We build vending and catering kiosks for operators in shopping centres, stations and campuses, who now ask for a two-arm latte art coffee kiosk that makes a drink in public view without staff.
We plan 120 a year. We have a general metal and plastics shop with painting and assembly, and regular suppliers of castings, forgings, mouldings, extrusions, printed parts, joinery, glass, electronics and finishing.

1. Closed, it fits a plot 1.8 m wide and 1.65 m deep, under a 2.7 m ceiling. Without water and stock it weighs at most 500 kg. Two people roll it into place, where it then stands firm.
2. The site gives only 230 V single phase, 6 kW at most. There is no water main or drain: carry at least 15 l fresh and 15 l waste. A burst container must not wet the floor.
3. One arm handles the cup, the other the milk pitcher. Each carries 3 kg besides its tool, on a tool face to ISO 9409-1-50-4-M6.
4. A vessel, full or empty, returns to its places within 2 mm.
5. We must be able to repair the arms ourselves, joint by joint.
6. Cups are 8 oz paper, 80 mm across the rim and 92 mm high; at least 140 on board. The pitcher holds 700 ml and is 130 mm high. Iced drinks are on the menu.
7. It takes our bean-to-cup machine: 430 wide, 590 deep, 660 mm high, 61 kg, 2.8 kW, with an outlet that rises 40 mm.
8. The customer takes the cup between 0.8 and 1.1 m above the floor, never reaches a moving arm, and causes no restart.
9. Staff refill from the rear and can wash the whole booth by hand. Opening any way to the arms stops them.
10. It carries a 65 inch screen (VESA 400 x 400, M8) and a lit sign with changeable text, seen from the front and both sides.
11. Orders arrive over the mobile network.

---

**1. Seven places within two arms' reach**

The cup arm visits cups, coffee outlet, foam printer and pickup tray. The pitcher arm visits coffee outlet (which also froths milk), milk and syrup, ice and rinser. The counter stands at 920 mm, so the cup is handed out inside the 0.8 to 1.1 m band.

The arm bases stand 890 mm apart, 450 behind the front. The coffee outlet, shared by both, lies √(445² + 430²) = 619 mm from each. With upper arm, forearm and tool level, the cup's middle reaches 270 + 250 + 90 + 115 = 725 mm, or 735 mm with the arm's sideways offset of 122. Bases at ±650 mm would put the outlet 779 mm away, out of reach.

Hanging the arms from the header loses too. The second joint would sit near 2200 mm and the cup's rim near 1010 mm, so the drop alone exceeds 725 mm, and the arms would cover the screen.

Two places are given up: cold milk and ice lie 0.9 m or more from the cup arm. Both therefore travel in the pitcher, which has 5 mm of room above and below it at the ice chute.

**2. Arms on steel, not on the counter**

Each arm stands on a steel plate that passes through a 180 mm hole in the acrylic deck and is bolted by four M8 to two welded beams of 40 x 40 x 2 tube, 140 mm apart. The acrylic carries none of the arm's load.

Positions are taught with both arms posed as in service, so only a change of load moves them. Milk of 0.7 kg at 0.725 m gives 5 N m, or 36 N up on one beam and down on the other. Taken as freely supported over 1520 mm, the beams tilt enough to move the vessel 0.8 mm. The same tube in aluminium, a third as stiff, would give 2.4 mm and break the 2 mm limit. Hence a steel frame.

**3. Twelve joints from three modules**

A bought arm would do the motion, but its joints would be closed to us. I build a six-axis arm from one joint design in three sizes: two shoulder, one elbow and three wrist modules an arm. That is 480, 240 and 720 modules a year. Each has a frameless motor, a 100:1 hollow strain wave reducer with crossed rollers, a brake and a driver board.

Stretched out with 3 kg straight above the wrist on a 0.45 kg tool, and with estimated link masses, the second joint carries 9.81 × (5.5 × 0.135 + 2.5 × 0.43 + 1.7 × 0.52 + 2.1 × 0.62 + 3.45 × 0.62) ≈ 60 N m. With the pitcher's load turned outward to 0.78 m, on a 0.7 kg tool, it carries 9.81 × (2.70 + 1.7 × 0.60 + 0.4 × 0.65 + 0.7 × 0.69 + 3 × 0.78) ≈ 67 N m.

- Size 20 reducer: 52 N m rated at 2000 rpm, 64 lasting average. Size 17 allows only 51 on average, so it loses.
- Motor: 1 N m × 100 × 0.65 = 65 N m lasting, 97 at its 10 A peak.
- Brake: 0.9 × 100 = 90 N m.
- Elbow: about 27 N m, or 30 with the cup and 33 with the pitcher turned outward, against 31 rated and 51 average.
- Fourth joint: about 9 N m with 3 kg in the cup gripper, and 11 with 3 kg at the pitcher's offset middle, against 10 rated and 14 average.

At 180°/s the reducers' inputs turn at 3000 rpm. Full load at full stretch is therefore for short moves only.

**4. Wires that turn with the joints**

Outside leads would snag on cups and collect milk. Two 48 V wires and a CAN pair run from board to board through a 10 mm bore in each joint's axis. Ring seals and foam gaskets keep splashes out. Spigots, M4 screws and two 3 mm dowels join the links.

**5. Two grips**

The cup hangs by its rim on two shaped fingers, so squeezing a paper cup need not carry its weight. The pitcher's handle is clamped to a flat on a round holder. With the outlet raised, the 130 mm pitcher stands upright under it.

**6. A hatch that locks instead of cutting power**

A plain door switch would drop the arms' supply at every sale. A guard lock holding 500 N keeps the hatch shut until a cup is ready and both controllers report standstill. The arms then wait under power. The opening is 220 mm wide.

The right side pane is hinged for washing the booth. That pane and both upper rear doors are switched: the arms ramp down and brake, then two contactors in series cut 48 V.

**7. Water and mains in one cabinet**

Two 18 l barrels stand in a stainless pan with welded corners. Its floor of 2.02 m², less about 0.37 m² under the stores, times 13.8 mm of wall holds nearly 23 l, more than one barrel. The electrics sit higher, on a plate under a closed cover, and no hose runs over it.

**8. Screen and sign**

The screen hangs on two uprights behind the booth. The sign is 15 LED modules on magnets, so one can be pulled off from outside. They draw 13 × 20 + 2 × 10 = 280 W from two 200 W supplies.

**Making**

- Frame: S235 tube, sawn, drilled, welded and powder coated.
- Doors, fascias, panels, roof, pans: laser cut, folded where needed. Floor and tray pans are 304 for water; side panels, roof and the light box's back pan are aluminium to save mass.
- Counter, deck, panes: laser cut acrylic, 15 and 8 mm.
- Joint housings and forearm knuckles: A356 investment castings, which give barrel and neck in one piece; seats are bored afterwards.
- Links, bases, flanges: turned 6061. Rotor shafts: turned 42CrMo4.
- Joint caps: moulded ABS with 1° of draft, 1,440 a year in three sizes.
- Gripper cover and speaker boxes: printed PA12, too few for a mould.
- Bought: appliances, screen, gripper, motors, reducers, brakes, switchgear, casters, 4G router.

**Assembly and service**

1. Weld and coat the frame; fit casters and floor pan.
2. Fit light box and electrics; bond counter and deck; set in trays and arm plates.
3. Build joints on the bench, join them from the base outward while threading wires, then close the caps.
4. Bolt down arms and appliances; hang the screen.
5. Add window frame, doors, header, panes and panels; test and teach.

For repair, a cap gives access to the board with its encoder head. Four screws part a link. That bares the set screw of the cable tube, which must come out before encoder rings and brake. Motor halves are bonded, so they are exchanged with their housing or shaft.

**Check against the brief**

1. Size: met, 1624 x 1468 x 2586 mm over hinges, hatch pull and roof ornament. Mass: missed, about 572 kg estimated, to be weighed. Of that, 72 must go: about 20 by aluminium doors, their hinges riveted instead of welded, the rest to be worked out on counter, panes and the rails away from the arms. Rolling and standing: missed on an uneven floor. Six levelling casters of 250 kg suffice on a level one; rocking on two opposite corners, with water and stock, would put some 310 kg on each. That and two people moving it are to be tested. Casters rated for more than 310 kg must replace these; whether such casters fit the 84 mm under the frame's plates has to be worked out.
2. Power: met, about 5.5 kW with every unit at full load: 3410 W of mains units and 1840 W from the five supplies leave 750 W of the 6 kW for the supplies' losses. Water: met, 18 l each. Leak: met by volume on a level floor; a burst that sprays past the pan is to be tested.
3. Payload: missed as a lasting load at full stretch, where the second joint asks 67 N m of a lasting 64, and the third and fourth exceed their ratings with the pitcher. Held for short moves; life to be tested. Otherwise the controllers keep 3 kg within 0.65 m of the base, past the farthest place at 0.62 m: 67 − 9.81 × 3 × 0.13 ≈ 63 N m. That is 1 N m to spare on estimated masses, so the links are to be weighed. It is also over the 52 N m rated, so this reducer's life has to be worked out. Whether 0.65 m is enough must be asked of the buyer; if not, the second joint needs a larger reducer and motor. With this load they also run the other two joints at half speed, 1500 rpm. That spares the reducers, but not the elbow's motor: its lasting 0.5 × 100 × 0.65 = 32.5 N m falls short of the 33 asked. A stronger one must replace it, and its heat is to be tested. Tool face: met. The wrist's 78 mm would be 15 too wide for the standard, so the flange's last 6 mm are turned down to 63. The gripper's cover therefore rests on the gripper's own foot.
4. Return within 2 mm: the beams' share is 0.8 mm; the whole is to be tested.
5. Repair: met, four screws at either end free a joint.
6. Cups: met, 160. Pitcher: met, 700 ml and 130 mm high. Ice: to be tested, with only the 5 mm above and below the pitcher.
7. Coffee machine: met in size, with 452 mm free for its 430, over 630 for its 590 and 1369 for its 660, and with the outlet's lift of 40. Its rear feet stand on acrylic just before the rail, so the deck's creep under the 61 kg has to be worked out.
8. Handing out: met at about 0.92 m. Locking is to be tested. No restart: met, as the arms stay powered during a sale.
9. Access: refilling and switched doors met. Washing missed at the booth's left end, 1.5 m from the hinged pane: there the screwed left pane must come off, with the kiosk switched off. Stopping time to be tested. The left pane must be hinged like the right. Missed too: both lie within the arms' reach, and nothing keeps the right one shut until standstill. Guard locks must hold both. One at the sill won't do, since an 8 mm pane bends out at its free top corner, so their number and places have to be worked out.
10. Sign: met, five modules each on the front and both sides. Screen: met, on M8 at 400 x 400 and in full view. The light under the header ends at 2265 mm, level with the screen's top edge. A header 174 mm lower would save some 12 kg, but from beyond about 1.5 m its light would hide that edge, by up to 174 mm from afar.
11. Orders: met by the 4G router; reception to be tested on site.

Other trade-offs: the links' dowel holes have only 0.02 mm of room, so they are reamed in a jig. Cut edges of roof, back pan and posts, on which a coat would run thin, are broken by 0.3 mm before coating.  Nothing here is costed.

**Overweight, and panes too near the arms**

The model that follows doesn't have the savings in mass, the stronger casters and elbow motor, the hinged left pane and the guard locks yet. All of them hold up its release.

design.py (build123d, millimetres) builds the pieces and their assembly, and ends with product, the parts list, where each made piece names the folder of its shop programs. Its other words: bodies: what moves as one, the first standing still; joins: how the copies of a body hold; joints: a tree, each at 0 in the pose drawn; stops: copies that meet at the end of a range; couples: gears, screws, belts and cables; cables: drawn only; order: each copy with the way it comes from, and how far; show: about six seconds of the product at work; yearly: how many are made in a year; spec: the ratings, loads, sizes and flows of such a product; drives: what moves each axis; tools: tool points with their payload. Part 1 of 5:

FILE: design.py
"""Two-arm latte art coffee kiosk. x to the right, y from the front face backward, z up from the floor."""

import math
from collections import defaultdict
from dataclasses import dataclass

from build123d import *


# ---------------------------------------------------------------- cabinet
WIDTH, DEPTH = 1620, 1450
SKIRT_Z, DECK_Z, EAVES_Z = 60, 905, 2329  # lower edges of the skin, the glazing and the header
TUBE, TUBE_WALL, TUBE_R = 40, 2, 4  # welded steel frame
FRAME_X, FRAME_FRONT, FRAME_REAR, FRAME_Z = 800, 60, 1434, 90  # its outer faces
BAY_Y = 650  # the closed equipment bay begins here
POST_X = FRAME_X - TUBE / 2
FRONT_Y, MID_Y, REAR_Y = FRAME_FRONT + TUBE / 2, BAY_Y + TUBE / 2, FRAME_REAR - TUBE / 2
LOW_Z, BEAM_Z, TOP_Z = FRAME_Z + TUBE / 2, DECK_Z - TUBE / 2, EAVES_Z - TUBE / 2
CROSS_LEN = 2 * (FRAME_X - TUBE)
FORE_LEN, FORE_Y = MID_Y - FRONT_Y - TUBE, (MID_Y + FRONT_Y) / 2  # side rails before the mid posts
AFT_LEN, AFT_Y = REAR_Y - MID_Y - TUBE, (REAR_Y + MID_Y) / 2  # and behind them
TALL_Z, SHORT_Z = (FRAME_Z + EAVES_Z) / 2, (FRAME_Z + DECK_Z) / 2  # middles of the posts
APPLIANCE_BEAM_Y = 830
SKIN, ALU = 1.2, 2  # steel and aluminium sheet
PILOT, TAPPING_CLEAR = 3.3, 4.8  # for 4.2 tapping screws
ACCESS_D, SLEEVE_D = 10, 14  # way of a screw into a tube; crush sleeves of the M8 bolts
CLEAR = {3: 3.4, 4: 4.5, 5: 5.5, 6: 6.6, 8: 9}
PITCH = {2: 0.4, 3: 0.5, 4: 0.7, 5: 0.8, 6: 1, 8: 1.25}

CASTER_H, CASTER_TOP, CASTER_HOLES, WHEEL_D, WHEEL_X, PAD_X = 84, 73, 58, 50, 33, -20
CASTER_SPAN, CASTER_PLATE_W = 120, 100  # a plate bridges two floor rails
CASTERS = [*((x, FRONT_Y + CASTER_SPAN / 2) for x in (-705, -428, 428, 705)), *((x, REAR_Y - CASTER_SPAN / 2) for x in (-705, 705))]
PAN_W, PAN_D, PAN_H, PAN_Y, PAN_Z = 1500, 1350, 15, 747, FRAME_Z + TUBE  # floor pan
PAN_SEAM = 0.2  # its walls end this far short of each other's inner faces, for a corner weld
PAN_SCREWS_X, INLET, INLET_D = (-680, 680), (560, 760), 25
STORE_RAILS_Y = (880, 1090)  # rails under fridge, pump and barrels
PAN_SCREWS = [(x, y) for x in PAN_SCREWS_X for y in (MID_Y, *STORE_RAILS_Y)]  # they go in with sealant
FLOOR_Z = PAN_Z + SKIN
PUMP_AT, PUMP_FOOT, PUMP_HOLES = (-560, 960), (140, 130), (110, 110)  # pump and filter are screwed to the pan by their feet
FILTER_AT, FILTER_FOOT_D, FILTER_HOLES, STORE_FOOT_T = (-300, 960), 170, 110, 6

PANEL_SCREWS_Z, PANEL_SCREWS_Y = (170, 585, 1000, 1415, 1830, 2245), (-240, 0, 240)
SLOT, SLOT_PITCH = (50, 6), (72, 50)  # vent pattern of the side panels
TALL_SLOTS, LOW_SLOTS = (9, 39), (7, 14)
PULL, PULL_AT, PULL_LAP, PULL_WALL = (30, 100, 10), (780, 1015), 5, 1.5  # flush pull of a tall panel
TRIM_T = WIDTH / 2 - FRAME_X
EDGE_BREAK = 0.3  # chamfer on the cut edges of side panels, corner trims, roof, back pan and posts; they are drawn square

BORDER, BOX_D, BOX_H = 25, FRAME_FRONT - ALU, DECK_Z - SKIRT_Z  # light box
BOX_Z, BOX_WALL, BOX_LEG, BOX_LEG_T, DIFFUSER_T = (DECK_Z + SKIRT_Z) / 2, 2.5, 30, 5, 3
DIFFUSER_PLAY = 1.5  # room to grow when warm
BOX_BOLTS_X, BOX_BOLTS_Z = (-560, 0, 560), (-280, 280)
BACKLIGHTS, BACKLIGHT_PITCH = 10, 150

COUNTER_T = 15
COUNTER_Z = DECK_Z + COUNTER_T
DECK_X, DECK_FRONT, COUNTER_REAR = 574, 336, 1420  # the arms' deck lies in the U of the counter
SERVICE_D, SERVICE_HOLES = 60, [(-680, 1350), (-350, 1350), (-140, 1000), (140, 1000), (400, 1365), (630, 1350), (715, 1350)]
UPSTAND = 15  # a collar in each of these holes keeps spills out of the cabinet
CHUTE, CHUTE_D, CHUTE_WALL, CHUTE_LEN, ESPRESSO_FEET = (0, 1150), 110, 3, 180, 33  # the grounds drop into their bin
STATIONS = {  # the middle of each appliance's front; the two threads in its base by which it is screwed down
    "Espresso machine": ((0, 790), [(-205, 565), (205, 565)]), "Cup dispenser": ((-640, 800), [(-100, 80), (100, 260)]), "Foam printer": ((-357, 830), [(-90, 80), (90, 320)]),
    "Milk dispenser": ((397, 830), [(-130, 80), (130, 400)]), "Ice maker": ((687, 800), [(-70, 80), (50, 420)])}
STATION_SCREWS, STATION_THREAD, STATION_WASHER = [(x + u, y + v) for (x, y), holes in STATIONS.values() for u, v in holes], 12, 1.6
SPOUT, SPOUT_LIFT = (0, 90), 40  # the espresso machine raises its outlet for the pitcher
TRAY_W, TRAY_D, TRAY_H, PICKUP_Y, RINSE_Y = 360, 110, 35, 240, 610
TRAY_HOLE, DRAIN_X, TRAY_PLAY, RIM_LAP, RIM_T, GRATE_PLAY, GRATE_SLOT = 21, 165, 1.5, 12, 2, 1.3, (6, 34)
TRAY_FALL, DRAIN_BORE, DRAIN_LEN, FINGER_HOLE, FINGER_X = 0.02, 10, 40, 25, 155  # the floor falls to a flush drain at its left end
WASHER_T, WASHER_GAP = 1.5, 1.2  # rubber under the trays' fittings, free and squeezed

BAR, BAR_WALL, PANE_T, PANE_HOLE, PANE_WASHER = 30, 4, 8, 6, 0.8  # aluminium window frame and its panes
WINDOW_H, WINDOW_Z = EAVES_Z - DECK_Z, (EAVES_Z + DECK_Z) / 2
BAR_X, BAR_Y, STILE_Y, BAR_DZ = FRAME_X - BAR / 2, PANE_T + BAR / 2, BAY_Y - BAR / 2, (WINDOW_H - BAR) / 2
SIDE_Y, SIDE_LEN = (BAR_Y + STILE_Y) / 2, STILE_Y - BAR_Y - BAR
PANE_SCREWS_X, PANE_SCREWS_Z = (-262, 262), (-BAR_DZ, -205, 205, BAR_DZ)
STILE_BOLTS_Z, SIDE_BOLTS_Y = (-500, 0, 500), (-170, 170)
HATCH_W, HATCH_TOP, HATCH_GAP, HATCH_HINGE_X = 216, 1165, 2, 85
LEAF_W, LEAF_H, LEAF_T, KNUCKLE_D, LEAF_HOLE_X, LEAF_HOLE_Z = 34, 16, 1.5, 10, 11, 11
GUARD_LOCK, GUARD_SCREWS_X, GUARD_SCREW_UP, BOLT_THROW = (110, 25, 28), (-45, 45), 6, 5  # the hatch's lock lies behind the sill
TONGUE_UP, TONGUE_HOLE, TONGUE_NECK, CATCHES_X = 3.5, 20, (36, 41), (-80, 80)  # its tongue passes the sill, between two pairs of magnets
TONGUE_SINK_D, TONGUE_SINK = 10, 3.2  # flat seat of the tongue's screw and washer, under the pull
PANE_HINGE_X, PANE_HINGE_Y, PANE_HINGES_Z, PANE_EDGE_Y = FRAME_X + 6, BAY_Y - 10, (-450, 0, 450), BAY_Y - 20  # the right pane is the booth's door
STRAP_SCREWS, PANE_STRAP_T, HINGE_FOOT_T, HINGE_FOOT_Z = (32, 48), 2.5, 3, 31
PANE_LOCK_Y, PANE_LOCKS_Z, PANE_KEEPER, PANE_SWITCH, PANE_LEAD = 88, (-450, 450), (4, 20, 60), (779, 230), (735, 230)
GLOW_W, GLOW_T, GLOW_R, GLOW_SEAM, GLOW_CAPS = 34, 20, 6, 1.5, (25, 42)  # light bars; seams of their end caps

TILE_W, TILE_H, TILE_T = 320, 160, 10  # LED matrix modules
MAGNET_D, MAGNET_T, MAGNET_STUD, MAGNET_INSET, TILE_WELL = 12, 3, 5, (65, 25), 6
TILES = {"LED module": TILE_W, "LED half module": TILE_W // 2}
ROOF_Z = EAVES_Z + TILE_H - ALU
FASCIA_X, FASCIA_H, FASCIA_LEG = FRAME_X - TILE_T, TILE_H - ALU, 40
FASCIA_SCREW, ROOF_SCREW = 13, 26  # from a fascia's outer face
ROOF_Y, ROOF_D = (TILE_T + FRAME_REAR) / 2, FRAME_REAR - TILE_T
SIDE_TILES = [("LED module" if k else "LED half module", k * TILE_W) for k in (-1.75, -0.75, 0, 0.75, 1.75)]  # about the side fascia's middle
SIDE_FASCIA_Y = TILE_T + sum(TILES[name] for name, _ in SIDE_TILES) / 2
SIDE_FASCIA_LEN = 2 * (FRAME_REAR - FASCIA_LEG - 1 - SIDE_FASCIA_Y)
FASCIA_SCREWS_X, ROOF_SCREWS = (-600, 0, 600), (-500, 500)
FASCIA_SCREWS_Y = tuple(way * (SIDE_FASCIA_Y - SIDE_Y - y) for way in (-1, 1) for y in SIDE_BOLTS_Y)
SIDE_BOLT_X = FASCIA_X - FASCIA_SCREW
BEARER_Y = MID_Y + FASCIA_SCREW + 10  # a channel halves the roof's span
FAN, FAN_T, FAN_HOLES, FAN_CLEAR, GUARD_T, VENT, FANS = 120, 25, 105, 6.2, 1.6, (86, 7), [(-400, 1100), (400, 1100)]
HEADER_SUPPLY, SUPPLY_PITCH, SUPPLY_X, SUPPLY_Y = (215, 115, 30), (150, 50), 630, 820
FUSE_BLOCK, FUSE_HOLES, FUSE_Y = (100, 50, 30), [(-40, 0), (40, 0)], 1040
STALK_D, STALK_WALL, STALK_H, STALK_Y, SAUCER_D = 14, 3, 47, 80, 82
STALK_PLATE, STALK_PLATE_T = 56, 6  # under the roof
ANTENNA_AT, ANTENNA_D, ANTENNA_H, ANTENNA_STUD_D, ANTENNA_STUD = (550, 1310), 80, 15, 12, 14  # the router's antenna, on the rear of the roof

SCREEN_W, SCREEN_H, SCREEN_T, SCREEN_Z = 1450, 830, 50, 1850
VESA, SCREEN_RAIL_Z = 400, 1565  # VESA 400 x 400, M8
UPRIGHT_Z = (SCREEN_RAIL_Z + TOP_Z) / 2  # middle of the screen's uprights
SPEAKER_X, SPEAKER_Y, SPEAKER_W, SPEAKER_H, SPEAKER_HOLES, PLINTH, PLINTH_H = 687, 100, 62, 74, 42, 60, 30
SPEAKER_Z, SPEAKER_LEAD_Y = COUNTER_Z + PLINTH_H + SPEAKER_H / 2, SPEAKER_Y + 15

DOOR_W, DOOR_H, DOOR_T, DOOR_GAP = 780, {-1: 790, 1: 1427}, 15, 2  # rear doors under and over the counter
DOORS = {"Lower left door": (-1, -1), "Lower right door": (1, -1), "Upper left door": (-1, 1), "Upper right door": (1, 1)}
DOOR_Z = {level: BEAM_Z + level * (DOOR_GAP + h / 2) for level, h in DOOR_H.items()}
DOOR_X = DOOR_GAP + DOOR_W / 2
BARREL_D, BARREL_H, DOOR_HINGES_Z = 12, 30, {-1: (220, 730), 1: (1040, 2134)}
BARREL_HEEL, BARREL_PIN = BARREL_D / 2 + 1, 15
BARREL_X, BARREL_Y = DOOR_GAP + DOOR_W + BARREL_HEEL, FRAME_REAR + BARREL_HEEL
LOCK_X, LOCK_REACH, LOCK_D, LOCK_FLATS, KEEPER = 60, 82, 19, 16, (200, 4, 30)
KEEPER_RAILS = {-1: ((BEAM_Z, -1), (LOW_Z, 1)), 1: ((BEAM_Z, 1), (TOP_Z, -1))}  # a door locks on the rails at both its ends: their height, and the way to the lock
STIFFENER, STIFFENERS = (25, 12, 1.5), {-1: "Lower door stiffener", 1: "Upper door stiffener"}  # a tube along its free edge
LIFT_STOPS_X, LIFT_STOP_Z = (-740, 740), DOOR_Z[1] + DOOR_H[1] / 2 + 6  # two screw heads keep shut doors on their pins
STOP_X, STOP_Y, STOP_D, STOP_DEPTH, STOP_PLATE, STOP_PLATE_X = 550, DEPTH - 42, 22, 47, (500, 190, 4), 375  # the staff's panel, sunk in the rear
ISOLATOR_X, ISOLATOR_DEPTH, STOP_WINDOW, STOP_WINDOW_X = 460, 55, (200, 120, 30), 510  # stop button and isolator are reached with the door shut
BREAKER_X, BREAKER_BOX, BREAKER_SCREWS, BREAKER_PORTS, BREAKER_RAIL, BREAKER_RAIL_Z = 245, (200, 150, 82), (216, 120), [(-55, 58), (55, 58)], 190, -68  # behind the door
BREAKER_FLANGE, RESET_X, RESET_DROP = 3, 385, 55
UNIT_PANEL = 2  # the nuts of lock and stop button are drawn for this sheet
STOP_Z = DECK_Z - TUBE - STOP_PLATE[1] / 2
PLATE_W, PLATE_RAILS_Z, PLATE_SCREWS_X, PLATE_T = 900, (260, 760), (-420, 0, 420), 2  # electrical plate
PLATE_Y, PLATE_Z = MID_Y + TUBE / 2, sum(PLATE_RAILS_Z) / 2
HOOD, HOOD_FLANGE, HOOD_SCREWS = (840, 460, 145), 25, (868, 300)  # a closed cover parts the electrics from the wet bay
ENTRY_X, ENTRY_PORTS, ENTRY_PITCH, ENTRY_T, PLATE_FAN = 220, (21, 2), 16, 8, (320, 620)  # cables and air pass the plate, on its dry side
ENTRY_W, ENTRY_H = (count * ENTRY_PITCH for count in ENTRY_PORTS)
ENTRY_SCREWS = [(-ENTRY_W / 2 - 9, 0), (ENTRY_W / 2 + 9, 0)]
EARTH_Z, EARTH_LOOP, LUG_T, LUG_D, LUG_END = {-1: 725, 1: 1800}, 60, 1.7, 4.8, 15.75  # earth studs and their lugs
STUD_D, STUD_LEN, PLATE_EARTH_X, DOOR_EARTH_X, PANEL_EARTH_Z, ROOF_EARTH = 5, 12, -50, 720, 685, (690, 1200)
DIN_LEN, DIN_W, DIN_H, DIN_Z, DIN_SCREWS_X = 800, 35, 7.5, (400, 620), (-385, 0, 385)  # EN 60715 top-hat rail

# ---------------------------------------------------------------- arms
ARM_X, ARM_Y, SHOULDER_H, UPPER_ARM, FOREARM, FLANGE_REACH = 445, 450, 132, 270, 250, 90
LIMITS = (175, 175, 150, 175, 175, 360)
POSES = {"left": (37, 8, -121, -67, -4, 0), "right": (90, -18, 130, 68, 90, 0)}
RATIO, EFFICIENCY, JOINT_SPEED, PEAK_AMPS = 100, 0.65, 180, 10
FOOT_D, FOOT_T, FOOT_BODY_D, FOOT_BORE, FOOT_BOLT_X, FOOT_BOLT_Y = 190, 6, 178, 40, 25, 70  # arm plate
FOOT_GAP = 2.5  # its rim clears the thickest cast sheet on its silicone
BASE_D, BASE_PCD, DOWEL_D, DOWEL_PRESS = 124, 100, 6, 5.98
BASE_BORE, BASE_FLOOR, CONNECTOR_D, CONNECTOR_H = 72, 8, 16, 14  # the arm's socket sits in its floor

# A joint module: z runs along its axis to the output
CAP_Z, CAP_WALL, CAP_R, RIM_Z, GASKET_T, GASKET_GAP = -60, 2.5, 6, -27, 3, 2  # the foam gasket is squeezed by a third
SHELL, BLEND = 3.5, 3
WEB_REAR, WEB_FRONT, STATOR_Z, ROTOR_OVER = -25, -17.5, -12, 1
WAVE_D, WAVE_BORE, WAVE_T, WAVE_H, WAVE_FREE = 25.6, 21.4, 0.3, 1.2, 2.3  # wave washer, with its height as fitted and when free
BEARING_BORE, BEARING_D, BEARING_W, BEARING_Z = 17, 26, 5, WEB_REAR + WAVE_H  # 6803; its outer ring floats
BEARING_SEAT, BEARING_LIP, BEARING_FLOAT = BEARING_D + 0.01, 23.5, 0.4  # the lip that ends its seat stands clear of it
LIP_Z = BEARING_Z + BEARING_W + BEARING_FLOAT
HUB_PILOT, HUB_HOLE, HUB_THREAD, REDUCER_THREAD = 4, 3.2, 5, 10  # three screws clamp the rotor shaft on the reducer's shaft
COLLAR, OUTPUT_PILOT, PILOT_LEAD, OUTPUT_PLATE, SHAFT_ROOM, JOINT_GAP = 7, 3, 0.3, 6, 1.5, 0.5
SPIGOT, SPIGOT_WALL, SPIGOT_PLAY, NECK_WALL, FIT, LEAD = 12, 6, 0.08, 4, 0.04, 0.5  # spigots go in with sealant
NECK_ANGLES, SUNK, SUNK_HEAD_D = (45, 135, 225, 315), 0.4, 9
BASE_SINK_D = 9.5  # counterbores in the base's thick wall seat its screws as near the spigot as in a neck
PIN_D, PIN_PRESS, PIN_SLIP, PIN_IN, PIN_DEPTH, PIN_INSET = 3, 2.98, 3.02, 6.5, 7, 2.5  # two dowels in each spigot's end clock the next link
LINK_PINS = {"Link dowel": 12, "Long link dowel": 24}
CORD, GROOVE_W, GROOVE_DEPTH, GROOVE_Z = 1.5, 2.1, 1.25, -3.3  # ring seal; the depth counts from the bore that it runs in
TAIL_D, TAIL_FLAT, TAIL_Z, SHAFT_BORE, SHAFT_NECK = 17, 8, -38, 13, 19
CONDUIT_D, CONDUIT_BORE, CONDUIT_PLAY, CONDUIT_END, BUSH_D, BUSH_LEN = 12, 10, 0.03, SPIGOT - 1, 14, 6  # the cable tube runs in a bush in the shaft's tail
CONDUIT_BOSS, CONDUIT_SCREW_Z, KEY_HOLE = 20, 7, 5  # a set screw holds it in the output flange
ENCODER_Z, RING_LIP, RING_HUB, RING_HUB_LEN = -42, 0.5, 24, 3.5
BRAKE_T, BRAKE_EAR = 9, 2
PILLAR_R, PILLAR_ANGLES, LONG_PILLAR, SHORT_PILLAR = 25, (60, 180, 300), 18, 8
BOARD_D, BOARD_T, BOARD_BORE, NOTCH_X, NOTCH_W = 64, 1.6, 11, 25, 14
BOARD_Z = WEB_REAR - BRAKE_EAR - LONG_PILLAR
BOSS_Z = BOARD_Z - BOARD_T - SHORT_PILLAR
CORE_D, SOCKET_R, SOCKET_Z, MOTOR_ANGLE, BRAKE_ANGLE = 1.6, 19.5, BOARD_Z - BOARD_T - 3, 137, 223  # sockets face the board's middle
PEG_D, PEG_R, CAN_R, CAN_ANGLES = 3, SOCKET_R + 4.6, 27, (112, 248)  # Micro-Fit 3.0 headers; the CAN sockets stand upright beside them
CHANNEL_W, CHANNEL_TOP, CHANNEL_WALL, LEAD_HOLE, LEAD_HOLE_Z = 12, 2, 3, 5, -15.5
KNUCKLE_DROP, KNUCKLE_NECK = 40, 56
ISO_PCD, ISO_PILOT, ISO_PLATE, ISO_D, ISO_RIM = 50, 31.5, 10, 63, 6  # ISO 9409-1-50-4-M6


@dataclass(frozen=True)
class Reducer:
    """A hollow strain wave unit of the high-torque series, ordered with a raised output pilot; z = 0 is the underside of its flange."""

    size: int
    d: float  # flange: diameter, thickness, bolt circle, screws
    t: float
    pcd: float
    screws: int
    body: float  # body: diameter, depth under the flange
    depth: float
    out_d: float  # output: diameter, height, bolt circle, screws, thread
    out_z: float
    out_pcd: float
    out_screws: int
    out_m: int
    length: float  # hollow shaft: length, diameter, bore; its input end and that end's bolt circle
    shaft: float
    bore: float
    in_d: float
    in_pcd: float
    rated: float  # N m: at 2000 rpm, highest lasting average, repeated peak
    lasting: float
    peak: float
    grams: tuple  # case, output, shaft

    in_z = property(lambda g: g.out_z + 1 - g.length)
    flange_holes = property(lambda g: circle(g.pcd, g.screws))
    output_holes = property(lambda g: circle(g.out_pcd, g.out_screws))
    input_holes = property(lambda g: circle(g.in_pcd, 3))


@dataclass(frozen=True)
class Module:
    name: str
    d: float  # barrel
    neck: float  # from the axis to the neck's face
    socket: float  # the neck's bore and the output's spigot
    gear: Reducer
    stator: float  # frameless motor: outside, stack, end winding, stator bore, rotor bore, N m, amperes
    stack: float
    winding: float
    air: float
    rotor: float
    motor_torque: float
    amps: float
    brake: float  # brake: diameter, N m, watts; it holds the stretched arm and its payload, and slips under the reducer's peak
    brake_torque: float
    brake_watts: float
    grams: tuple  # stator, rotor, brake

    r = property(lambda m: m.d / 2)
    neck_r = property(lambda m: m.socket / 2 + NECK_WALL)
    seat = property(lambda m: m.socket / 2 + 2)  # the reducer's flange lies here
    face = property(lambda m: m.seat + m.gear.out_z + COLLAR - OUTPUT_PILOT)  # the next link's neck lies here
    skirt = property(lambda m: m.gear.d + 1)
    gear_rear = property(lambda m: m.seat - m.gear.depth)
    input_z = property(lambda m: m.seat + m.gear.in_z)  # the rotor shaft bears on the reducer's shaft here
    hub = property(lambda m: max(m.rotor + 3, m.gear.in_d + 4))
    channel_x = property(lambda m: m.stator / 2 + CHANNEL_WALL)
    rim_slope = property(lambda m: (m.neck_r + BLEND + 1 + RIM_Z) / m.d)
    peak = property(lambda m: min(m.gear.peak, int(m.motor_torque * PEAK_AMPS / m.amps * RATIO * EFFICIENCY)))


GEAR_20 = Reducer(20, 95, 8, 84, 12, 74, 25.5, 62, 19, 46, 8, 4, 51.5, 26, 21, 34, 27.5, 52, 64, 107, (938, 276, 120))
GEAR_17 = Reducer(17, 84, 7, 74, 12, 64, 28.5, 54, 20, 40, 12, 3, 56.5, 24, 19, 32, 25.5, 31, 51, 70, (680, 200, 120))
GEAR_14 = Reducer(14, 74, 7, 64, 8, 54, 26, 45, 19, 34, 8, 3, 52.5, 18, 14, 31, 25, 10, 14, 36, (483, 142, 74))
SHOULDER = Module("Shoulder", 100, 56, 84, GEAR_20, 70, 14, 5, 51, 40, 1, 6.7, 70, 0.9, 6, (250, 82, 155))
ELBOW = Module("Elbow", 88, 51, 70, GEAR_17, 60, 10, 4.5, 43, 33, 0.5, 5, 60, 0.5, 4, (140, 54, 105))
WRIST = Module("Wrist", 78, 45, 60, GEAR_14, 50, 8, 4, 37, 30, 0.25, 5, 54, 0.2, 3, (84, 33, 80))
MODULES = (SHOULDER, ELBOW, WRIST)
CHAIN = (SHOULDER, SHOULDER, ELBOW, WRIST, WRIST, WRIST)
BASE_H = SHOULDER_H - SHOULDER.face - FOOT_T
UPPER_D, UPPER_BORE, UPPER_LEN = 70, 60, UPPER_ARM - SHOULDER.neck - ELBOW.neck
FORE_D, FORE_BORE, FOREARM_LEN = 58, 50, FOREARM - KNUCKLE_NECK - WRIST.neck
NOSE_H = FLANGE_REACH - WRIST.face

CUP_Z, CUP_RIM, CUP_TOP, CUP_BOTTOM, CUP_H = 115, 80, 75, 56, 92
GRIPPER_FOOT_D, GRIPPER_FOOT, GRIPPER_LEN, JAW_Y, JAW_W, JAW_DROP, JAW_HOLES_Z = 66, 8, 52, 7, 9, 14, (60, 68)
JAW_TRAVEL = (-2, 13)  # from where the fingers meet the cup: they stall on it, short of the shut stop
FINGER_T, FINGER_W, FINGER_TIP = 6, 7, 22
RACK_MODULE, PINION_TEETH, RACK_BACK, RACK_Z, GUIDE_Z = 0.5, 18, 7, 38, 44  # inside the gripper
PINION_R = RACK_MODULE * PINION_TEETH / 2
PINION_TURNS = [math.degrees(travel / PINION_R) for travel in JAW_TRAVEL]
COVER_ROWS = [(0, 0, 36, 36), (14, 0, 35, 36), (35, -1, 28, 35), (55, -2, 18, 34)]  # z, centre x, half height, half width
COVER_WALL = 2
ADAPTER_D, ADAPTER_T, ADAPTER_BOSS, ADAPTER_SINK = 66, 10, 36, 6.5
HOLDER_D, HOLDER_LEN, HOLDER_BORE_DEPTH, HOLDER_R, HOLDER_FLAT, HOLDER_FLAT_Z = 58, 106, 60, 10, 25, 64
PITCHER_Z, PITCHER_TOP, PITCHER_BOTTOM, PITCHER_H = 94, 92, 84, 130
STRAP_W, STRAP_T, STRAP_R = 14, 2, 60  # the pitcher's handle, to its outer face
CLAMP_SPAN, CLAMP_SIZE = 16, (28, 14, 8)

CUT = Mode.SUBTRACT
UP = (Align.CENTER, Align.CENTER, Align.MIN)
X, Y, Z = Vector(1, 0, 0), Vector(0, 1, 0), Vector(0, 0, 1)
SIDES = (-1, 1)


# ---------------------------------------------------------------- features
def outline(points, plane=Plane.XZ):
    """A closed sketch through points; a third number rounds that corner."""
    with BuildSketch() as sketch:
        with BuildLine():
            Polyline(*[p[:2] for p in points], close=True)
        make_face()
        for p in points:
            if len(p) > 2:
                fillet(sketch.vertices().sort_by_distance((p[0], p[1], 0))[0], p[2])
    return plane * sketch.sketch


def block(x0, x1, y0, y1, z0, z1, mode=Mode.ADD):
    with Locations(((x0 + x1) / 2, (y0 + y1) / 2, (z0 + z1) / 2)):
        Box(abs(x1 - x0), abs(y1 - y0), abs(z1 - z0), mode=mode)


def disc(d, z0, z1, at=((0, 0),), mode=Mode.ADD):
    with Locations(*[(x, y, (z0 + z1) / 2) for x, y in at]):
        Cylinder(d / 2, abs(z1 - z0), mode=mode)


def bore(d, z0, z1, at=((0, 0),)):
    disc(d, z0, z1, at, CUT)


def rod(d, start, way, length, mode=Mode.ADD):
    with Locations(facing(start, way)):
        Cylinder(d / 2, length, align=UP, mode=mode)


def facing(at, z, x=None):
    return Location(Plane(origin=at, x_dir=x, z_dir=z))


def polar(r, angles):
    return [(r * math.cos(math.radians(a)), r * math.sin(math.radians(a))) for a in angles]


def circle(pcd, count):
    """A bolt circle that straddles the x axis."""
    return polar(pcd / 2, [(k + 0.5) * 360 / count for k in range(count)])


def square(w, h=None, at=(0, 0)):
    return [(at[0] + i * w / 2, at[1] + j * (h or w) / 2) for i in SIDES for j in SIDES]


def radial(r, z, angles=NECK_ANGLES):
    """Places round the z axis, each with its own z pointing outward."""
    return [Rot(0, 0, a) * Pos(r, 0, z) * Rot(0, 90, 0) for a in angles]


def socket_screws(mouth, r):
    return [mouth * p for p in radial(r - SUNK, -SPIGOT / 2)]


def socket(mouth, d, r, depth=SPIGOT + 0.5, sink_d=11):
    """A bore for a spigot, with its lead-in and four holes countersunk at radius r; farther out they are sink_d wide."""
    rise = (sink_d - SUNK_HEAD_D) / 2
    with Locations(mouth):
        Cylinder(d / 2, 2 * depth, mode=CUT)
    with Locations(mouth * Pos(0, 0, -LEAD)):
        Cone(d / 2, d / 2 + LEAD, LEAD, align=UP, mode=CUT)
    with Locations(*[p * Pos(0, 0, rise) for p in socket_screws(mouth, r)]):
        CounterSinkHole(CLEAR[4] / 2, sink_d / 2, r - d / 2 + rise + 0.1, 90)


def spigot_threads(d, z, wall):
    with Locations(*radial(d / 2, z)):
        Hole(2, wall + 0.5)


def link_pins(d):
    return polar(d / 2 - PIN_INSET, (90, 270))


def pin_holes(face, d, size):
    """For the dowels of a spigot of diameter d, in its end or in the floor of its socket; the face's z points out of the metal."""
    for x, y in link_pins(d):
        with Locations(face * Pos(x, y, -PIN_DEPTH)):
            add(turned([(0, -0.3 * size), (size / 2, 0), (size / 2, PIN_DEPTH), (0, PIN_DEPTH)]), mode=CUT)


def socket_floor(mouth):
    return mouth * Pos(0, 0, -SPIGOT - 0.5)


def turned(profile):
    with BuildPart() as part:
        revolve(outline(profile), Axis.Z)
    return part.part


def ring(d, inner, z0, z1):
    with BuildPart() as part:
        disc(d, z0, z1)
        bore(inner, z0, z1)
    return part.part


# ---------------------------------------------------------------- joint modules
def neck_mouth(m):
    return Pos(m.neck, 0, 0) * Rot(0, 90, 0)


def rim_plane(m):
    """The slanted seam between housing and cap; its normal points into the housing."""
    return Plane(origin=(0, 0, RIM_Z - m.rim_slope * m.r), x_dir=(1, 0, -m.rim_slope), z_dir=(m.rim_slope, 0, 1))


def housing_seats(m):
    """Diameter and floor of each bore, from the output end inward."""
    return [(m.skirt, m.seat), (m.gear.body + FIT, m.gear_rear - 1), (m.stator + FIT, STATOR_Z), (m.stator - 2.4, WEB_FRONT), (BEARING_LIP, WEB_REAR - 1)]


def housing_skin(m, stock=0):
    with BuildPart() as skin:
        with Locations(Pos(0, 0, CAP_Z) * Rot(0, 0, 180)):
            Cylinder(m.r, m.face - JOINT_GAP + stock - CAP_Z, align=UP)
        with Locations(Rot(0, 90, 0)):
            Cylinder(m.neck_r, m.neck + stock, align=UP)
        fillet([e for e in skin.edges() if e.geom_type not in (GeomType.CIRCLE, GeomType.LINE)], BLEND)
        split(bisect_by=rim_plane(m), keep=Keep.TOP)
    return skin.part


def cable_channel(m):
    with BuildPart() as channel:
        with BuildSketch(Plane.YZ.offset(m.channel_x)):
            with Locations((0, (CHANNEL_TOP + RIM_Z) / 2)):
                RectangleRounded(CHANNEL_W, CHANNEL_TOP - RIM_Z, 1.5)
        extrude(amount=m.neck - m.channel_x)
    return channel.part


def make_housing(m):
    with BuildPart() as housing:
        add(housing_skin(m))
        for d, floor in housing_seats(m):
            bore(d, floor, m.face)
        with Locations((0, 0, m.face - JOINT_GAP - LEAD)):
            Cone(m.skirt / 2, m.skirt / 2 + LEAD, LEAD, align=UP, mode=CUT)
        bore(m.d - 2 * SHELL, CAP_Z, WEB_REAR)  # room for brake and board
        bore(BEARING_SEAT, WEB_REAR, LIP_Z)
        with Locations((0, 0, WEB_REAR)):
            Cone(BEARING_SEAT / 2 + PILOT_LEAD, BEARING_SEAT / 2, PILOT_LEAD, align=UP, mode=CUT)
        socket(neck_mouth(m), m.socket, m.neck_r)
        pin_holes(socket_floor(neck_mouth(m)), m.socket, PIN_SLIP)
        add(cable_channel(m), mode=CUT)
        rod(LEAD_HOLE, (m.stator / 2 - 3, 0, LEAD_HOLE_Z), X, m.neck, CUT)  # the motor's leads come out here
        bore(3, m.seat - REDUCER_THREAD, m.seat, m.gear.flange_holes)
        bore(3, WEB_REAR, WEB_REAR + 5, polar(PILLAR_R, PILLAR_ANGLES))
    return housing.part


def cap_body(m, wall=0, top=RIM_Z):
    """The cap's outside, or with wall its inside, before the slanted cut; 1 degree of draft."""
    radius = lambda z: m.r - wall + (z - RIM_Z) * math.tan(math.radians(1))
    return turned([(0, CAP_Z + wall), (radius(CAP_Z + wall), CAP_Z + wall, CAP_R - wall), (radius(top), top), (0, top)])


def make_cap(m):
    pillars = polar(PILLAR_R, PILLAR_ANGLES)
    with BuildPart() as cap:
        add(cap_body(m))
        add(cap_body(m, CAP_WALL), mode=CUT)
        split(bisect_by=rim_plane(m).offset(-GASKET_GAP), keep=Keep.BOTTOM)
        with Locations(*[(x, y, CAP_Z + CAP_WALL) for x, y in pillars]):
            add(turned([(0, -1), (6, -1), (6, 0), (4.7, 0, 0.8), (4.5, BOSS_Z - CAP_Z - CAP_WALL), (0, BOSS_Z - CAP_Z - CAP_WALL)]))
        bore(CLEAR[3], CAP_Z, BOSS_Z, pillars)
        bore(6.4, CAP_Z, CAP_Z + CAP_WALL, pillars)
    return cap.part


def make_gasket(m):
    stretch = m.d * (math.hypot(1, m.rim_slope) - 1)
    with BuildPart() as gasket:
        with BuildSketch():
            SlotCenterToCenter(stretch, m.d - 1)
            SlotCenterToCenter(stretch, m.d - 2 * SHELL, mode=CUT)
        extrude(amount=GASKET_T)
    return gasket.part


def output_flange_profile(m):
    """Its outside from the reducer's end to the spigot's; z = 0 is the face that the next neck bears on."""
    collar, spigot = m.skirt / 2 - 0.2, (m.socket - SPIGOT_PLAY) / 2
    return [(collar - LEAD, -COLLAR), (collar, LEAD - COLLAR), (collar, 0), (spigot, 0), (spigot, SPIGOT - LEAD), (spigot - LEAD, SPIGOT)]


def make_output_flange(m):
    floor, pilot = OUTPUT_PILOT - COLLAR, (m.gear.out_d + FIT) / 2
    with BuildPart() as flange:
        revolve(outline([(0, floor), (pilot, floor), (pilot, PILOT_LEAD - COLLAR), (pilot + PILOT_LEAD, -COLLAR), *output_flange_profile(m), (0, SPIGOT)]), Axis.Z)
        add(ring(m.d, m.skirt - 2 * GROOVE_DEPTH, GROOVE_Z - GROOVE_W / 2, GROOVE_Z + GROOVE_W / 2), mode=CUT)
        bore(m.gear.shaft + 2 * SHAFT_ROOM, floor, floor + SHAFT_ROOM)
        add(ring(m.socket - 2 * SPIGOT_WALL, CONDUIT_BOSS, floor + OUTPUT_PLATE, SPIGOT), mode=CUT)
        bore(CONDUIT_D, floor, CONDUIT_END)
        with Locations((0, 0, floor + SHAFT_ROOM)):
            Cone(CONDUIT_D / 2 + LEAD, CONDUIT_D / 2, LEAD, align=UP, mode=CUT)
        bore(CONDUIT_BORE, floor, SPIGOT)
        rod(3, (0, 0, CONDUIT_SCREW_Z), X, CONDUIT_BOSS / 2, CUT)
        rod(KEY_HOLE, (CONDUIT_BOSS, 0, CONDUIT_SCREW_Z), X, m.r, CUT)
        bore(CLEAR[m.gear.out_m], -COLLAR, SPIGOT, m.gear.output_holes)
        spigot_threads(m.socket, SPIGOT / 2, SPIGOT_WALL)
        pin_holes(Pos(0, 0, SPIGOT), m.socket, PIN_PRESS)
    return flange.part


def rotor_shaft_profile(m):
    low, high, top, seat = STATOR_Z - ROTOR_OVER, STATOR_Z + m.stack + ROTOR_OVER, m.input_z + HUB_PILOT, (m.rotor - FIT) / 2
    tail, journal, shoulder = (TAIL_D - FIT) / 2, (BEARING_BORE + 0.01) / 2, BEARING_Z + BEARING_W
    return [(tail - 0.3, TAIL_Z), (tail, TAIL_Z + 0.3), (tail, BEARING_Z - 1.5), (journal, BEARING_Z - 0.5), (journal, shoulder), (SHAFT_NECK / 2, shoulder),
            (SHAFT_NECK / 2, low), (seat - LEAD, low), (seat, low + LEAD), (seat, high), (m.hub / 2, high), (m.hub / 2, top)]


def make_rotor_shaft(m):
    with BuildPart() as shaft:
        revolve(outline([(0, TAIL_Z), *rotor_shaft_profile(m), (0, m.input_z + HUB_PILOT)]), Axis.Z)
        bore(SHAFT_BORE, TAIL_Z, m.input_z)
        bore(m.gear.in_d + 0.02, m.input_z, m.input_z + HUB_PILOT)
        bore(BUSH_D, TAIL_Z, TAIL_Z + BUSH_LEN)
        bore(HUB_HOLE, STATOR_Z - ROTOR_OVER, m.input_z, m.gear.input_holes)
        block(TAIL_FLAT, TAIL_D, -TAIL_D, TAIL_D, TAIL_Z, WEB_REAR - 2, CUT)  # flat that drives the brake disc
    return shaft.part


def conduit_length(m):
    return m.face + CONDUIT_END - ENCODER_Z - RING_LIP


def make_cable_tube(m):
    return ring(CONDUIT_D - CONDUIT_PLAY, CONDUIT_BORE, 0, conduit_length(m))


def make_reducer_case(g):
    with BuildPart() as case:
        disc(g.body, -g.depth, g.out_z - OUTPUT_PILOT - JOINT_GAP)
        chamfer(case.edges().filter_by(GeomType.CIRCLE), 0.8)
        disc(g.d, 0, g.t)
        bore(3.5, 0, g.t, g.flange_holes)
        bore(g.out_d + 0.2, 2, g.out_z)  # the output turns in here, on crossed rollers
        bore(g.shaft + 0.2, -g.depth, g.out_z)
    return case.part


def make_reducer_output(g):
    with BuildPart() as output:
        disc(g.out_d, 2.1, g.out_z)
        chamfer(output.edges().filter_by(GeomType.CIRCLE), LEAD)
        bore(g.out_m, g.out_z - 1.5 * g.out_m, g.out_z, g.output_holes)
        bore(g.shaft + 5, g.out_z - 1, g.out_z)
        bore(g.shaft + 0.9, 0, g.out_z)
    return output.part


def make_wave_generator(g):
    with BuildPart() as shaft:
        disc(g.shaft, g.in_z, g.in_z + g.length)
        chamfer(shaft.edges().filter_by(GeomType.CIRCLE), LEAD)
        disc(g.in_d, g.in_z, -g.depth - 0.4)
        bore(3, g.in_z, g.in_z + HUB_THREAD, g.input_holes)
        bore(g.bore, g.in_z, g.in_z + g.length)
    return shaft.part


def make_stator(m):
    inner, outer = m.air / 2, m.stator / 2
    return turned([(inner, 0), (inner + 1.3, 0), (inner + 1.3, -m.winding), (outer - 2, -m.winding), (outer - 2, 0), (outer, 0), (outer, m.stack),
                   (outer - 2, m.stack), (outer - 2, m.stack + m.winding), (inner + 1.3, m.stack + m.winding), (inner + 1.3, m.stack), (inner, m.stack)])


def make_rotor(m):
    return ring(m.air - 1.2, m.rotor, -ROTOR_OVER, m.stack + ROTOR_OVER)


def make_seal(m):
    with BuildPart() as seal:
        Torus((m.skirt - CORD) / 2, CORD / 2)
    return seal.part


def make_bearing_inner():
    return ring(19.9, BEARING_BORE, 0, BEARING_W)


def make_bearing_outer():
    return ring(BEARING_D, 20.3, 0, BEARING_W)


def make_tube_bush():
    inner, outer = (CONDUIT_D + 0.02) / 2, (BUSH_D + 0.04) / 2
    return turned([(inner, 0), (outer - 0.3, 0), (outer, LEAD), (outer, BUSH_LEN - LEAD), (outer - 0.3, BUSH_LEN), (inner, BUSH_LEN)])


def make_wave_washer():
    rise = (WAVE_H - WAVE_T) / 2
    edges = [Edge.make_spline([(*polar(d / 2, [a])[0], rise + rise * math.cos(math.radians(3 * a))) for a in range(0, 360, 10)], periodic=True) for d in (WAVE_BORE, WAVE_D)]
    with BuildPart() as washer:
        extrude(Face.make_surface_from_curves(*edges), WAVE_T, Z)
    return washer.part


def make_brake(m):
    """Coil, springs and armature; z = 0 lies on the web, and the disc turns in the slit."""
    pillars = polar(PILLAR_R, PILLAR_ANGLES)
    with BuildPart() as brake:
        disc(m.brake, -BRAKE_T, 0)
        disc(7, -BRAKE_EAR, 0, pillars)
        bore(10, -BRAKE_T, -BRAKE_EAR, pillars)
        bore(CLEAR[3], -BRAKE_T, 0, pillars)
        bore(22, -BRAKE_T, 0)
        bore(38, 1.4 - BRAKE_T, 3.6 - BRAKE_T)
    return brake.part


def make_brake_disc():
    with BuildPart() as hub:
        disc(21, -BRAKE_T, -3)
        disc(37, 1.5 - BRAKE_T, 3.5 - BRAKE_T)
        bore(TAIL_D, -BRAKE_T, 0)
        block(TAIL_FLAT + 0.02, 9, -4, 4, -BRAKE_T, -3)
    return hub.part


RING_SCREW = facing((RING_HUB / 2, 0, TAIL_Z - ENCODER_Z + RING_HUB_LEN / 2), X)


def make_motor_encoder_ring():
    """Its lip stops on the shaft's end, and its set screw bears on the flat."""
    lip, hub, inner = TAIL_Z - ENCODER_Z, RING_HUB / 2, BUSH_D / 2 - 0.4
    with BuildPart() as carrier:
        revolve(outline([(13, 0), (18, 0), (18, lip), (hub, lip), (hub, lip + RING_HUB_LEN), (TAIL_D / 2, lip + RING_HUB_LEN), (TAIL_D / 2, lip), (inner, lip), (inner, 3), (13, 3)]), Axis.Z)
        with Locations(RING_SCREW):
            Hole(1, hub)
    return carrier.part


def make_output_encoder_ring():
    """Its lip stops on the cable tube's end."""
    with BuildPart() as carrier:
        add(ring(23, CONDUIT_BORE, 0, 2.5))
        bore(CONDUIT_D, RING_LIP, 2.5)
    return carrier.part


def make_encoder_head():
    with BuildPart() as head:
        block(-18, -8, -3, 3, ENCODER_Z - BOARD_Z - 0.5, 0)
    return head.part


def make_driver_board():
    with BuildPart() as board:
        with BuildSketch():
            Circle(BOARD_D / 2)
            Circle(BOARD_BORE / 2, mode=CUT)
            with Locations((NOTCH_X + 10, 0)):
                RectangleRounded(20, NOTCH_W, 2, mode=CUT)
            with Locations(*polar(PILLAR_R, PILLAR_ANGLES)):
                Circle(1.6, mode=CUT)
            with Locations(*polar(PEG_R, (90, 270, MOTOR_ANGLE))):
                Circle(PEG_D / 2, mode=CUT)
        extrude(amount=BOARD_T)
    return board.part


# ---------------------------------------------------------------- links
FOOT_BOLTS, BASE_SCREWS, BASE_DOWELS = square(2 * FOOT_BOLT_X, 2 * FOOT_BOLT_Y), circle(BASE_PCD, 4), polar(BASE_PCD / 2, (0, 180))
ISO_SCREWS, ISO_DOWEL = circle(ISO_PCD, 4), polar(ISO_PCD / 2, (0,))
FOOT_H = COUNTER_T + FOOT_T
FOOT_PROFILE = [(FOOT_BODY_D / 2 - 1, 0), (FOOT_BODY_D / 2, 1), (FOOT_BODY_D / 2, COUNTER_T + FOOT_GAP), (FOOT_D / 2, COUNTER_T + FOOT_GAP), (FOOT_D / 2, COUNTER_T + FOOT_GAP + 1.5), (FOOT_D / 2 - 15, FOOT_H)]
BASE_PROFILE = [(BASE_D / 2, 0), (BASE_D / 2, 4), (SHOULDER.r, 28, 50), (SHOULDER.r, BASE_H - LEAD), (SHOULDER.r - LEAD, BASE_H)]
NOSE_PROFILE = [(WRIST.r - LEAD, 0), (WRIST.r, LEAD), (WRIST.r, NOSE_H - ISO_RIM - 2), (WRIST.r - 2, NOSE_H - ISO_RIM),
                (ISO_D / 2, NOSE_H - ISO_RIM), (ISO_D / 2, NOSE_H - LEAD), (ISO_D / 2 - LEAD, NOSE_H)]


def make_arm_plate():
    with BuildPart() as plate:
        revolve(outline([(0, 0), *FOOT_PROFILE, (0, FOOT_H)]), Axis.Z)
        bore(FOOT_BORE, 0, FOOT_H)
        bore(8, 0, 12.5, FOOT_BOLTS)
        bore(CLEAR[6], 0, FOOT_H, BASE_SCREWS)
        bore(DOWEL_PRESS, 0, FOOT_H, BASE_DOWELS)
    return plate.part


def make_arm_base():
    with BuildPart() as base:
        revolve(outline([(0, 0), *BASE_PROFILE, (0, BASE_H)]), Axis.Z)
        bore(BASE_BORE, BASE_FLOOR, BASE_H)
        bore(CONNECTOR_D, 0, BASE_FLOOR)
        socket(Pos(0, 0, BASE_H), SHOULDER.socket, SHOULDER.neck_r, sink_d=BASE_SINK_D)
        pin_holes(socket_floor(Pos(0, 0, BASE_H)), SHOULDER.socket, PIN_SLIP)
        bore(6, 0, 11, BASE_SCREWS)  # screwed from below
        bore(DOWEL_D + 0.05, 0, 10, BASE_DOWELS)
    return base.part


def link_profile(d, length, low, high):
    """A tube that flares to the necks of two modules and ends in their spigots."""
    a, b = (low.socket - SPIGOT_PLAY) / 2, (high.socket - SPIGOT_PLAY) / 2
    flare = lambda m: 4 + 2 * (m.neck_r - d / 2)
    return [(a - LEAD, -SPIGOT), (a, LEAD - SPIGOT), (a, 0), (low.neck_r, 0), (low.neck_r, 4), (d / 2, flare(low), 20),
            (d / 2, length - flare(high), 20), (high.neck_r, length - 4), (high.neck_r, length), (b, length), (b, length + SPIGOT - LEAD), (b - LEAD, length + SPIGOT)]


def link_ends(length, low, high):
    return [(Pos(0, 0, -SPIGOT) * Rot(180, 0, 0), low), (Pos(0, 0, length + SPIGOT), high)]


def link_tube(d, inner, length, low, high):
    with BuildPart() as link:
        revolve(outline([(inner / 2, -SPIGOT), *link_profile(d, length, low, high), (inner / 2, length + SPIGOT)]), Axis.Z)
        spigot_threads(low.socket, -SPIGOT / 2, (low.socket - inner) / 2)
        spigot_threads(high.socket, length + SPIGOT / 2, (high.socket - inner) / 2)
        for end, m in link_ends(length, low, high):
            pin_holes(end, m.socket, PIN_PRESS)
    return link.part


UPPER_TUBE = (UPPER_D, UPPER_BORE, UPPER_LEN, SHOULDER, ELBOW)
FOREARM_TUBE = (FORE_D, FORE_BORE, FOREARM_LEN, WRIST, WRIST)
KNUCKLE_MOUTHS = [(Pos(0, 0, -KNUCKLE_DROP) * Rot(180, 0, 0), ELBOW), (Pos(KNUCKLE_NECK, 0, 0) * Rot(0, 90, 0), WRIST)]


def make_upper_arm_tube():
    return link_tube(*UPPER_TUBE)


def make_forearm_tube():
    return link_tube(*FOREARM_TUBE)


def knuckle_dome(wall=0, stock=0):
    r, top = ELBOW.neck_r - wall, WRIST.neck_r + 3 - wall
    return turned([(0, -KNUCKLE_DROP - stock), (-r, -KNUCKLE_DROP - stock), (-r, top, 34 - wall), (0, top)])


def knuckle_neck(wall=0, stock=0):
    with BuildPart() as neck:
        with Locations(Rot(0, 90, 0)):
            Cylinder(WRIST.neck_r - wall, KNUCKLE_NECK + stock, align=UP)
    return neck.part


def knuckle_rooms(past=0):
    """The insides of dome and neck, each with two flats that leave metal for the dowels."""
    return [room(NECK_WALL + 1, past) & Solid.make_box(400, width, 400, Plane((-200, -width / 2, -200)))
            for room, width in ((knuckle_dome, ELBOW.socket - 2 * SPIGOT_WALL), (knuckle_neck, WRIST.socket - 2 * SPIGOT_WALL))]


def make_forearm_knuckle():
    with BuildPart() as knuckle:
        add(knuckle_dome())
        add(knuckle_neck())
        for room in knuckle_rooms():
            add(room, mode=CUT)
        for mouth, m in KNUCKLE_MOUTHS:
            socket(mouth, m.socket, m.neck_r)
            pin_holes(socket_floor(mouth), m.socket, PIN_SLIP)
    return knuckle.part


NOSE_FLOOR = Pos(0, 0, NOSE_H - ISO_PLATE) * Rot(180, 0, 0)


def make_tool_flange():
    with BuildPart() as flange:
        revolve(outline([(0, 0), *NOSE_PROFILE, (0, NOSE_H)]), Axis.Z)
        socket(Rot(180, 0, 0), WRIST.socket, WRIST.r, NOSE_H - ISO_PLATE)
        pin_holes(NOSE_FLOOR, WRIST.socket, PIN_SLIP)
        bore(ISO_PILOT, 0, NOSE_H)
        bore(6, 0, NOSE_H, ISO_SCREWS)
        bore(DOWEL_PRESS, 0, NOSE_H, ISO_DOWEL)
    return flange.part


# ---------------------------------------------------------------- tools
def make_gripper():
    with BuildPart() as body:
        disc(GRIPPER_FOOT_D, 0, GRIPPER_FOOT)
        disc(ISO_PILOT - FIT, -4, 0)
        block(-7, 7, -4, 4, -4, 0, CUT)  # its sockets
        block(-9, 9, -25, 25, GRIPPER_FOOT, GRIPPER_LEN)
        reach = JAW_Y + JAW_W / 2 + JAW_TRAVEL[1]
        block(-5.05, 5.05, -reach, reach, GUIDE_Z, GRIPPER_LEN, CUT)  # T-slot of the jaws
        block(-RACK_BACK - 0.05, RACK_BACK + 0.05, -reach, reach, RACK_Z - 0.05, GUIDE_Z + 4.05, CUT)
        bore(4.1, RACK_Z - 10.05, RACK_Z)
        bore(CLEAR[6], 0, GRIPPER_FOOT, ISO_SCREWS)
        bore(DOWEL_D + 0.05, 0, GRIPPER_FOOT, ISO_DOWEL)
        with Locations(*radial(GRIPPER_FOOT_D / 2, GRIPPER_FOOT / 2, (90, 270))):
            Hole(1.5, 7)
    return body.part

def make_gripper_jaw(s):
    near, far, pitch, slope = s * (JAW_Y - JAW_W / 2), s * (JAW_Y + JAW_W / 2), math.pi * RACK_MODULE, math.tan(math.radians(20))
    gap = [(s * (PINION_R + h * RACK_MODULE), side * (pitch / 4 + 0.03 - h * RACK_MODULE * slope)) for side, h in ((-1, -1), (-1, 1.25), (1, 1.25), (1, -1))]
    with BuildPart() as jaw:
        block(s * (PINION_R - RACK_MODULE), s * RACK_BACK, -s * 12.5 * pitch, far, RACK_Z, GUIDE_Z)
        extrude(Sketch() + [Pos(0, s * k * pitch) * outline(gap, Plane.XY) for k in range(-12, 4)], GUIDE_Z, Z, mode=CUT)
        block(-RACK_BACK, RACK_BACK, near, far, GUIDE_Z + 0.1, GUIDE_Z + 4)
        block(s * (RACK_BACK - 1.5), s * RACK_BACK, near, far, RACK_Z, GUIDE_Z + 4)
        block(-5, 5, near, far, GUIDE_Z + 4, JAW_HOLES_Z[0])
        block(-JAW_DROP, 5, near, far, JAW_HOLES_Z[0] - 4, JAW_HOLES_Z[1] + 4)
        for z in JAW_HOLES_Z:
            rod(3, (-JAW_DROP, s * JAW_Y, z), X, 8, CUT)
    return jaw.part


def make_gripper_pinion():
    base, involute = PINION_R * math.cos(math.radians(20)), lambda a: math.degrees(math.tan(a) - a)
    half = lambda r: 90 / PINION_TEETH + involute(math.radians(20)) - involute(math.acos(min(1, base / r)))
    radii = [PINION_R + h * RACK_MODULE for h in (-1.25, -0.5, 0, 0.5, 1)]
    teeth = [polar(r, [k * 360 / PINION_TEETH + s * half(r)])[0] for k in range(PINION_TEETH) for s in SIDES for r in radii[::-s]]
    with BuildPart() as pinion:
        extrude(outline(teeth, Plane.XY.offset(RACK_Z)), GUIDE_Z - RACK_Z - 0.5, Z)
        disc(4, RACK_Z - 10, RACK_Z)
    return pinion.part


def make_cup_finger():
    """Flat: x runs along the tool, y away from the cup's middle."""
    with BuildPart() as finger:
        with BuildSketch():
            with Locations((CUP_Z, 0)):
                Circle(CUP_TOP / 2 + FINGER_W)
            with Locations((JAW_HOLES_Z[0] - 4, 0)):
                Rectangle(30, JAW_Y + FINGER_W, align=Align.MIN)
            with Locations((CUP_Z, 0)):
                Circle(CUP_TOP / 2, mode=CUT)
            with Locations((0, JAW_Y - JAW_W / 2)):
                Rectangle(CUP_Z + FINGER_TIP, CUP_RIM, align=Align.MIN, mode=Mode.INTERSECT)
        extrude(amount=FINGER_T)
        bore(CLEAR[3], 0, FINGER_T, [(z, JAW_Y) for z in JAW_HOLES_Z])
    return finger.part


def cover_body(wall):
    with BuildPart() as body:
        for z, x, high, wide in COVER_ROWS:
            with BuildSketch(Plane.XY.offset(z)):
                with Locations((x, 0)):
                    Ellipse(wide - wall + 0.01, high - wall, rotation=90)
        loft()
    return body.part


def make_gripper_cover():
    with BuildPart() as cover:
        add(cover_body(0))
        add(cover_body(COVER_WALL), mode=CUT)
        disc(GRIPPER_FOOT_D + 4, 0, GRIPPER_FOOT + COVER_WALL)
        bore(GRIPPER_FOOT_D + 0.5, 0, GRIPPER_FOOT)
        bore(GRIPPER_FOOT_D - 4, GRIPPER_FOOT, GRIPPER_FOOT + COVER_WALL)  # its lip rests on the gripper's foot
        with Locations(*radial(GRIPPER_FOOT_D / 2 + COVER_WALL, GRIPPER_FOOT / 2, (90, 270))):
            Hole(CLEAR[3] / 2, 4)
            Cylinder(3.1, 4, align=UP, mode=CUT)
    return cover.part


def make_cup():
    """z = 0 is the underside of the rolled rim."""
    top, low, z = CUP_TOP / 2, CUP_BOTTOM / 2, 3 - CUP_H
    return turned([(0, z + 5), (low - 0.6, z + 5), (low - 0.6, z), (low, z), (top, 0), (CUP_RIM / 2, 0), (CUP_RIM / 2, 3, 1.4), (top - 0.6, 3), (top - 0.6, 0), (low, z + 5.6), (0, z + 5.6)])


ADAPTER_PROFILE = [((ISO_PILOT - FIT) / 2 - LEAD, -4), ((ISO_PILOT - FIT) / 2, LEAD - 4), ((ISO_PILOT - FIT) / 2, 0), (ADAPTER_D / 2, 0), (ADAPTER_D / 2, ADAPTER_T - 1), (ADAPTER_D / 2 - 1, ADAPTER_T),
                   ((ADAPTER_BOSS - FIT) / 2, ADAPTER_T), ((ADAPTER_BOSS - FIT) / 2, ADAPTER_T + SPIGOT - LEAD), ((ADAPTER_BOSS - FIT) / 2 - LEAD, ADAPTER_T + SPIGOT)]
HOLDER_PROFILE = [(HOLDER_D / 2 - LEAD, 0), (HOLDER_D / 2, LEAD), (HOLDER_D / 2, HOLDER_LEN, HOLDER_R), (0, HOLDER_LEN)]
CLAMP_SCREWS = [(s * CLAMP_SPAN / 2, PITCHER_Z - ADAPTER_T) for s in SIDES]
CLAMP_SEAT = HOLDER_FLAT + STRAP_T + CLAMP_SIZE[2] - 50  # under the heads of the M4 x 50 clamp screws


def make_pitcher_adapter():
    with BuildPart() as adapter:
        revolve(outline([(0, -4), *ADAPTER_PROFILE, (0, ADAPTER_T + SPIGOT)]), Axis.Z)
        bore(ADAPTER_BOSS - 2 * SPIGOT_WALL, -4, ADAPTER_T + SPIGOT)
        bore(CLEAR[6], 0, ADAPTER_T, ISO_SCREWS)
        bore(11, ADAPTER_T - ADAPTER_SINK, ADAPTER_T, ISO_SCREWS)
        bore(DOWEL_D + 0.05, 0, ADAPTER_T, ISO_DOWEL)
        spigot_threads(ADAPTER_BOSS, ADAPTER_T + SPIGOT / 2, SPIGOT_WALL)
    return adapter.part


def make_pitcher_holder():
    with BuildPart() as holder:
        revolve(outline([(0, 0), *HOLDER_PROFILE]), Axis.Z)
        socket(Rot(180, 0, 0), ADAPTER_BOSS, HOLDER_D / 2, HOLDER_BORE_DEPTH)
        block(-HOLDER_D, HOLDER_D, HOLDER_FLAT, HOLDER_D, HOLDER_FLAT_Z, HOLDER_LEN, CUT)  # bed of the handle
        for x, z in CLAMP_SCREWS:
            rod(CLEAR[4], (x, CLAMP_SEAT, z), Y, HOLDER_D, CUT)
            rod(8, (x, CLAMP_SEAT, z), -Y, HOLDER_D, CUT)
    return holder.part


def make_pitcher_clamp():
    with BuildPart() as clamp:
        Box(*CLAMP_SIZE)
        with Locations(*[(s * CLAMP_SPAN / 2, 0) for s in SIDES]):
            Hole(2)
    return clamp.part


def make_pitcher():
    """About its middle; the handle points to -y, the spout to +y."""
    half = PITCHER_H / 2
    with BuildPart() as pitcher:
        block(-STRAP_W / 2, STRAP_W / 2, -STRAP_R, 0, -36, 44)
        block(-STRAP_W, STRAP_W, STRAP_T - STRAP_R, 0, STRAP_T - 36, 44 - STRAP_T, CUT)
        for x, _ in CLAMP_SCREWS:
            rod(CLEAR[4], (0, -STRAP_R, x), Y, STRAP_T, CUT)
        for wall, mode in ((0, Mode.ADD), (0.8, CUT)):
            with Locations((0, 0, wall - half)):
                Cone(PITCHER_BOTTOM / 2 - wall, PITCHER_TOP / 2 - wall, PITCHER_H - wall, align=UP, mode=mode)
            loft([outline([(wall - w, 30), (w - wall, 30), (0, tip - 2 * wall)], Plane.XY.offset(z)) for z, w, tip in ((0, 8, 42), (half, 24, 60))], mode=mode)
    return pitcher.part


# ---------------------------------------------------------------- frames
def row(face, stations, d, how="wall", aside=0):
    """Holes along a tube: the face's angle about its axis, and "wall", "tap" or "through"."""
    return [(Rot(0, 0, face), aside, z, d, how) for z in stations]


def sunk_row(face, stations, access, d, aside=0):
    """The screw's head or its sleeve passes this face and bears on the far wall."""
    return row(face, stations, access, aside=aside) + row(face + 180, stations, d, aside=-aside)


STEEL, ALLOY = (TUBE, TUBE_WALL, TUBE_R), (BAR, BAR_WALL, 0)
PANEL_ROW = row(0, [z - TALL_Z for z in PANEL_SCREWS_Z], PILOT)
PANE_ROW = row(0, PANE_SCREWS_Z, 4, "tap")
SWITCH_X, SWITCH_HOLES, SILL_Z, HATCH_MAGNET = 160, 40, WINDOW_Z - BAR_DZ, (6, 3)  # door switches and hatch catch
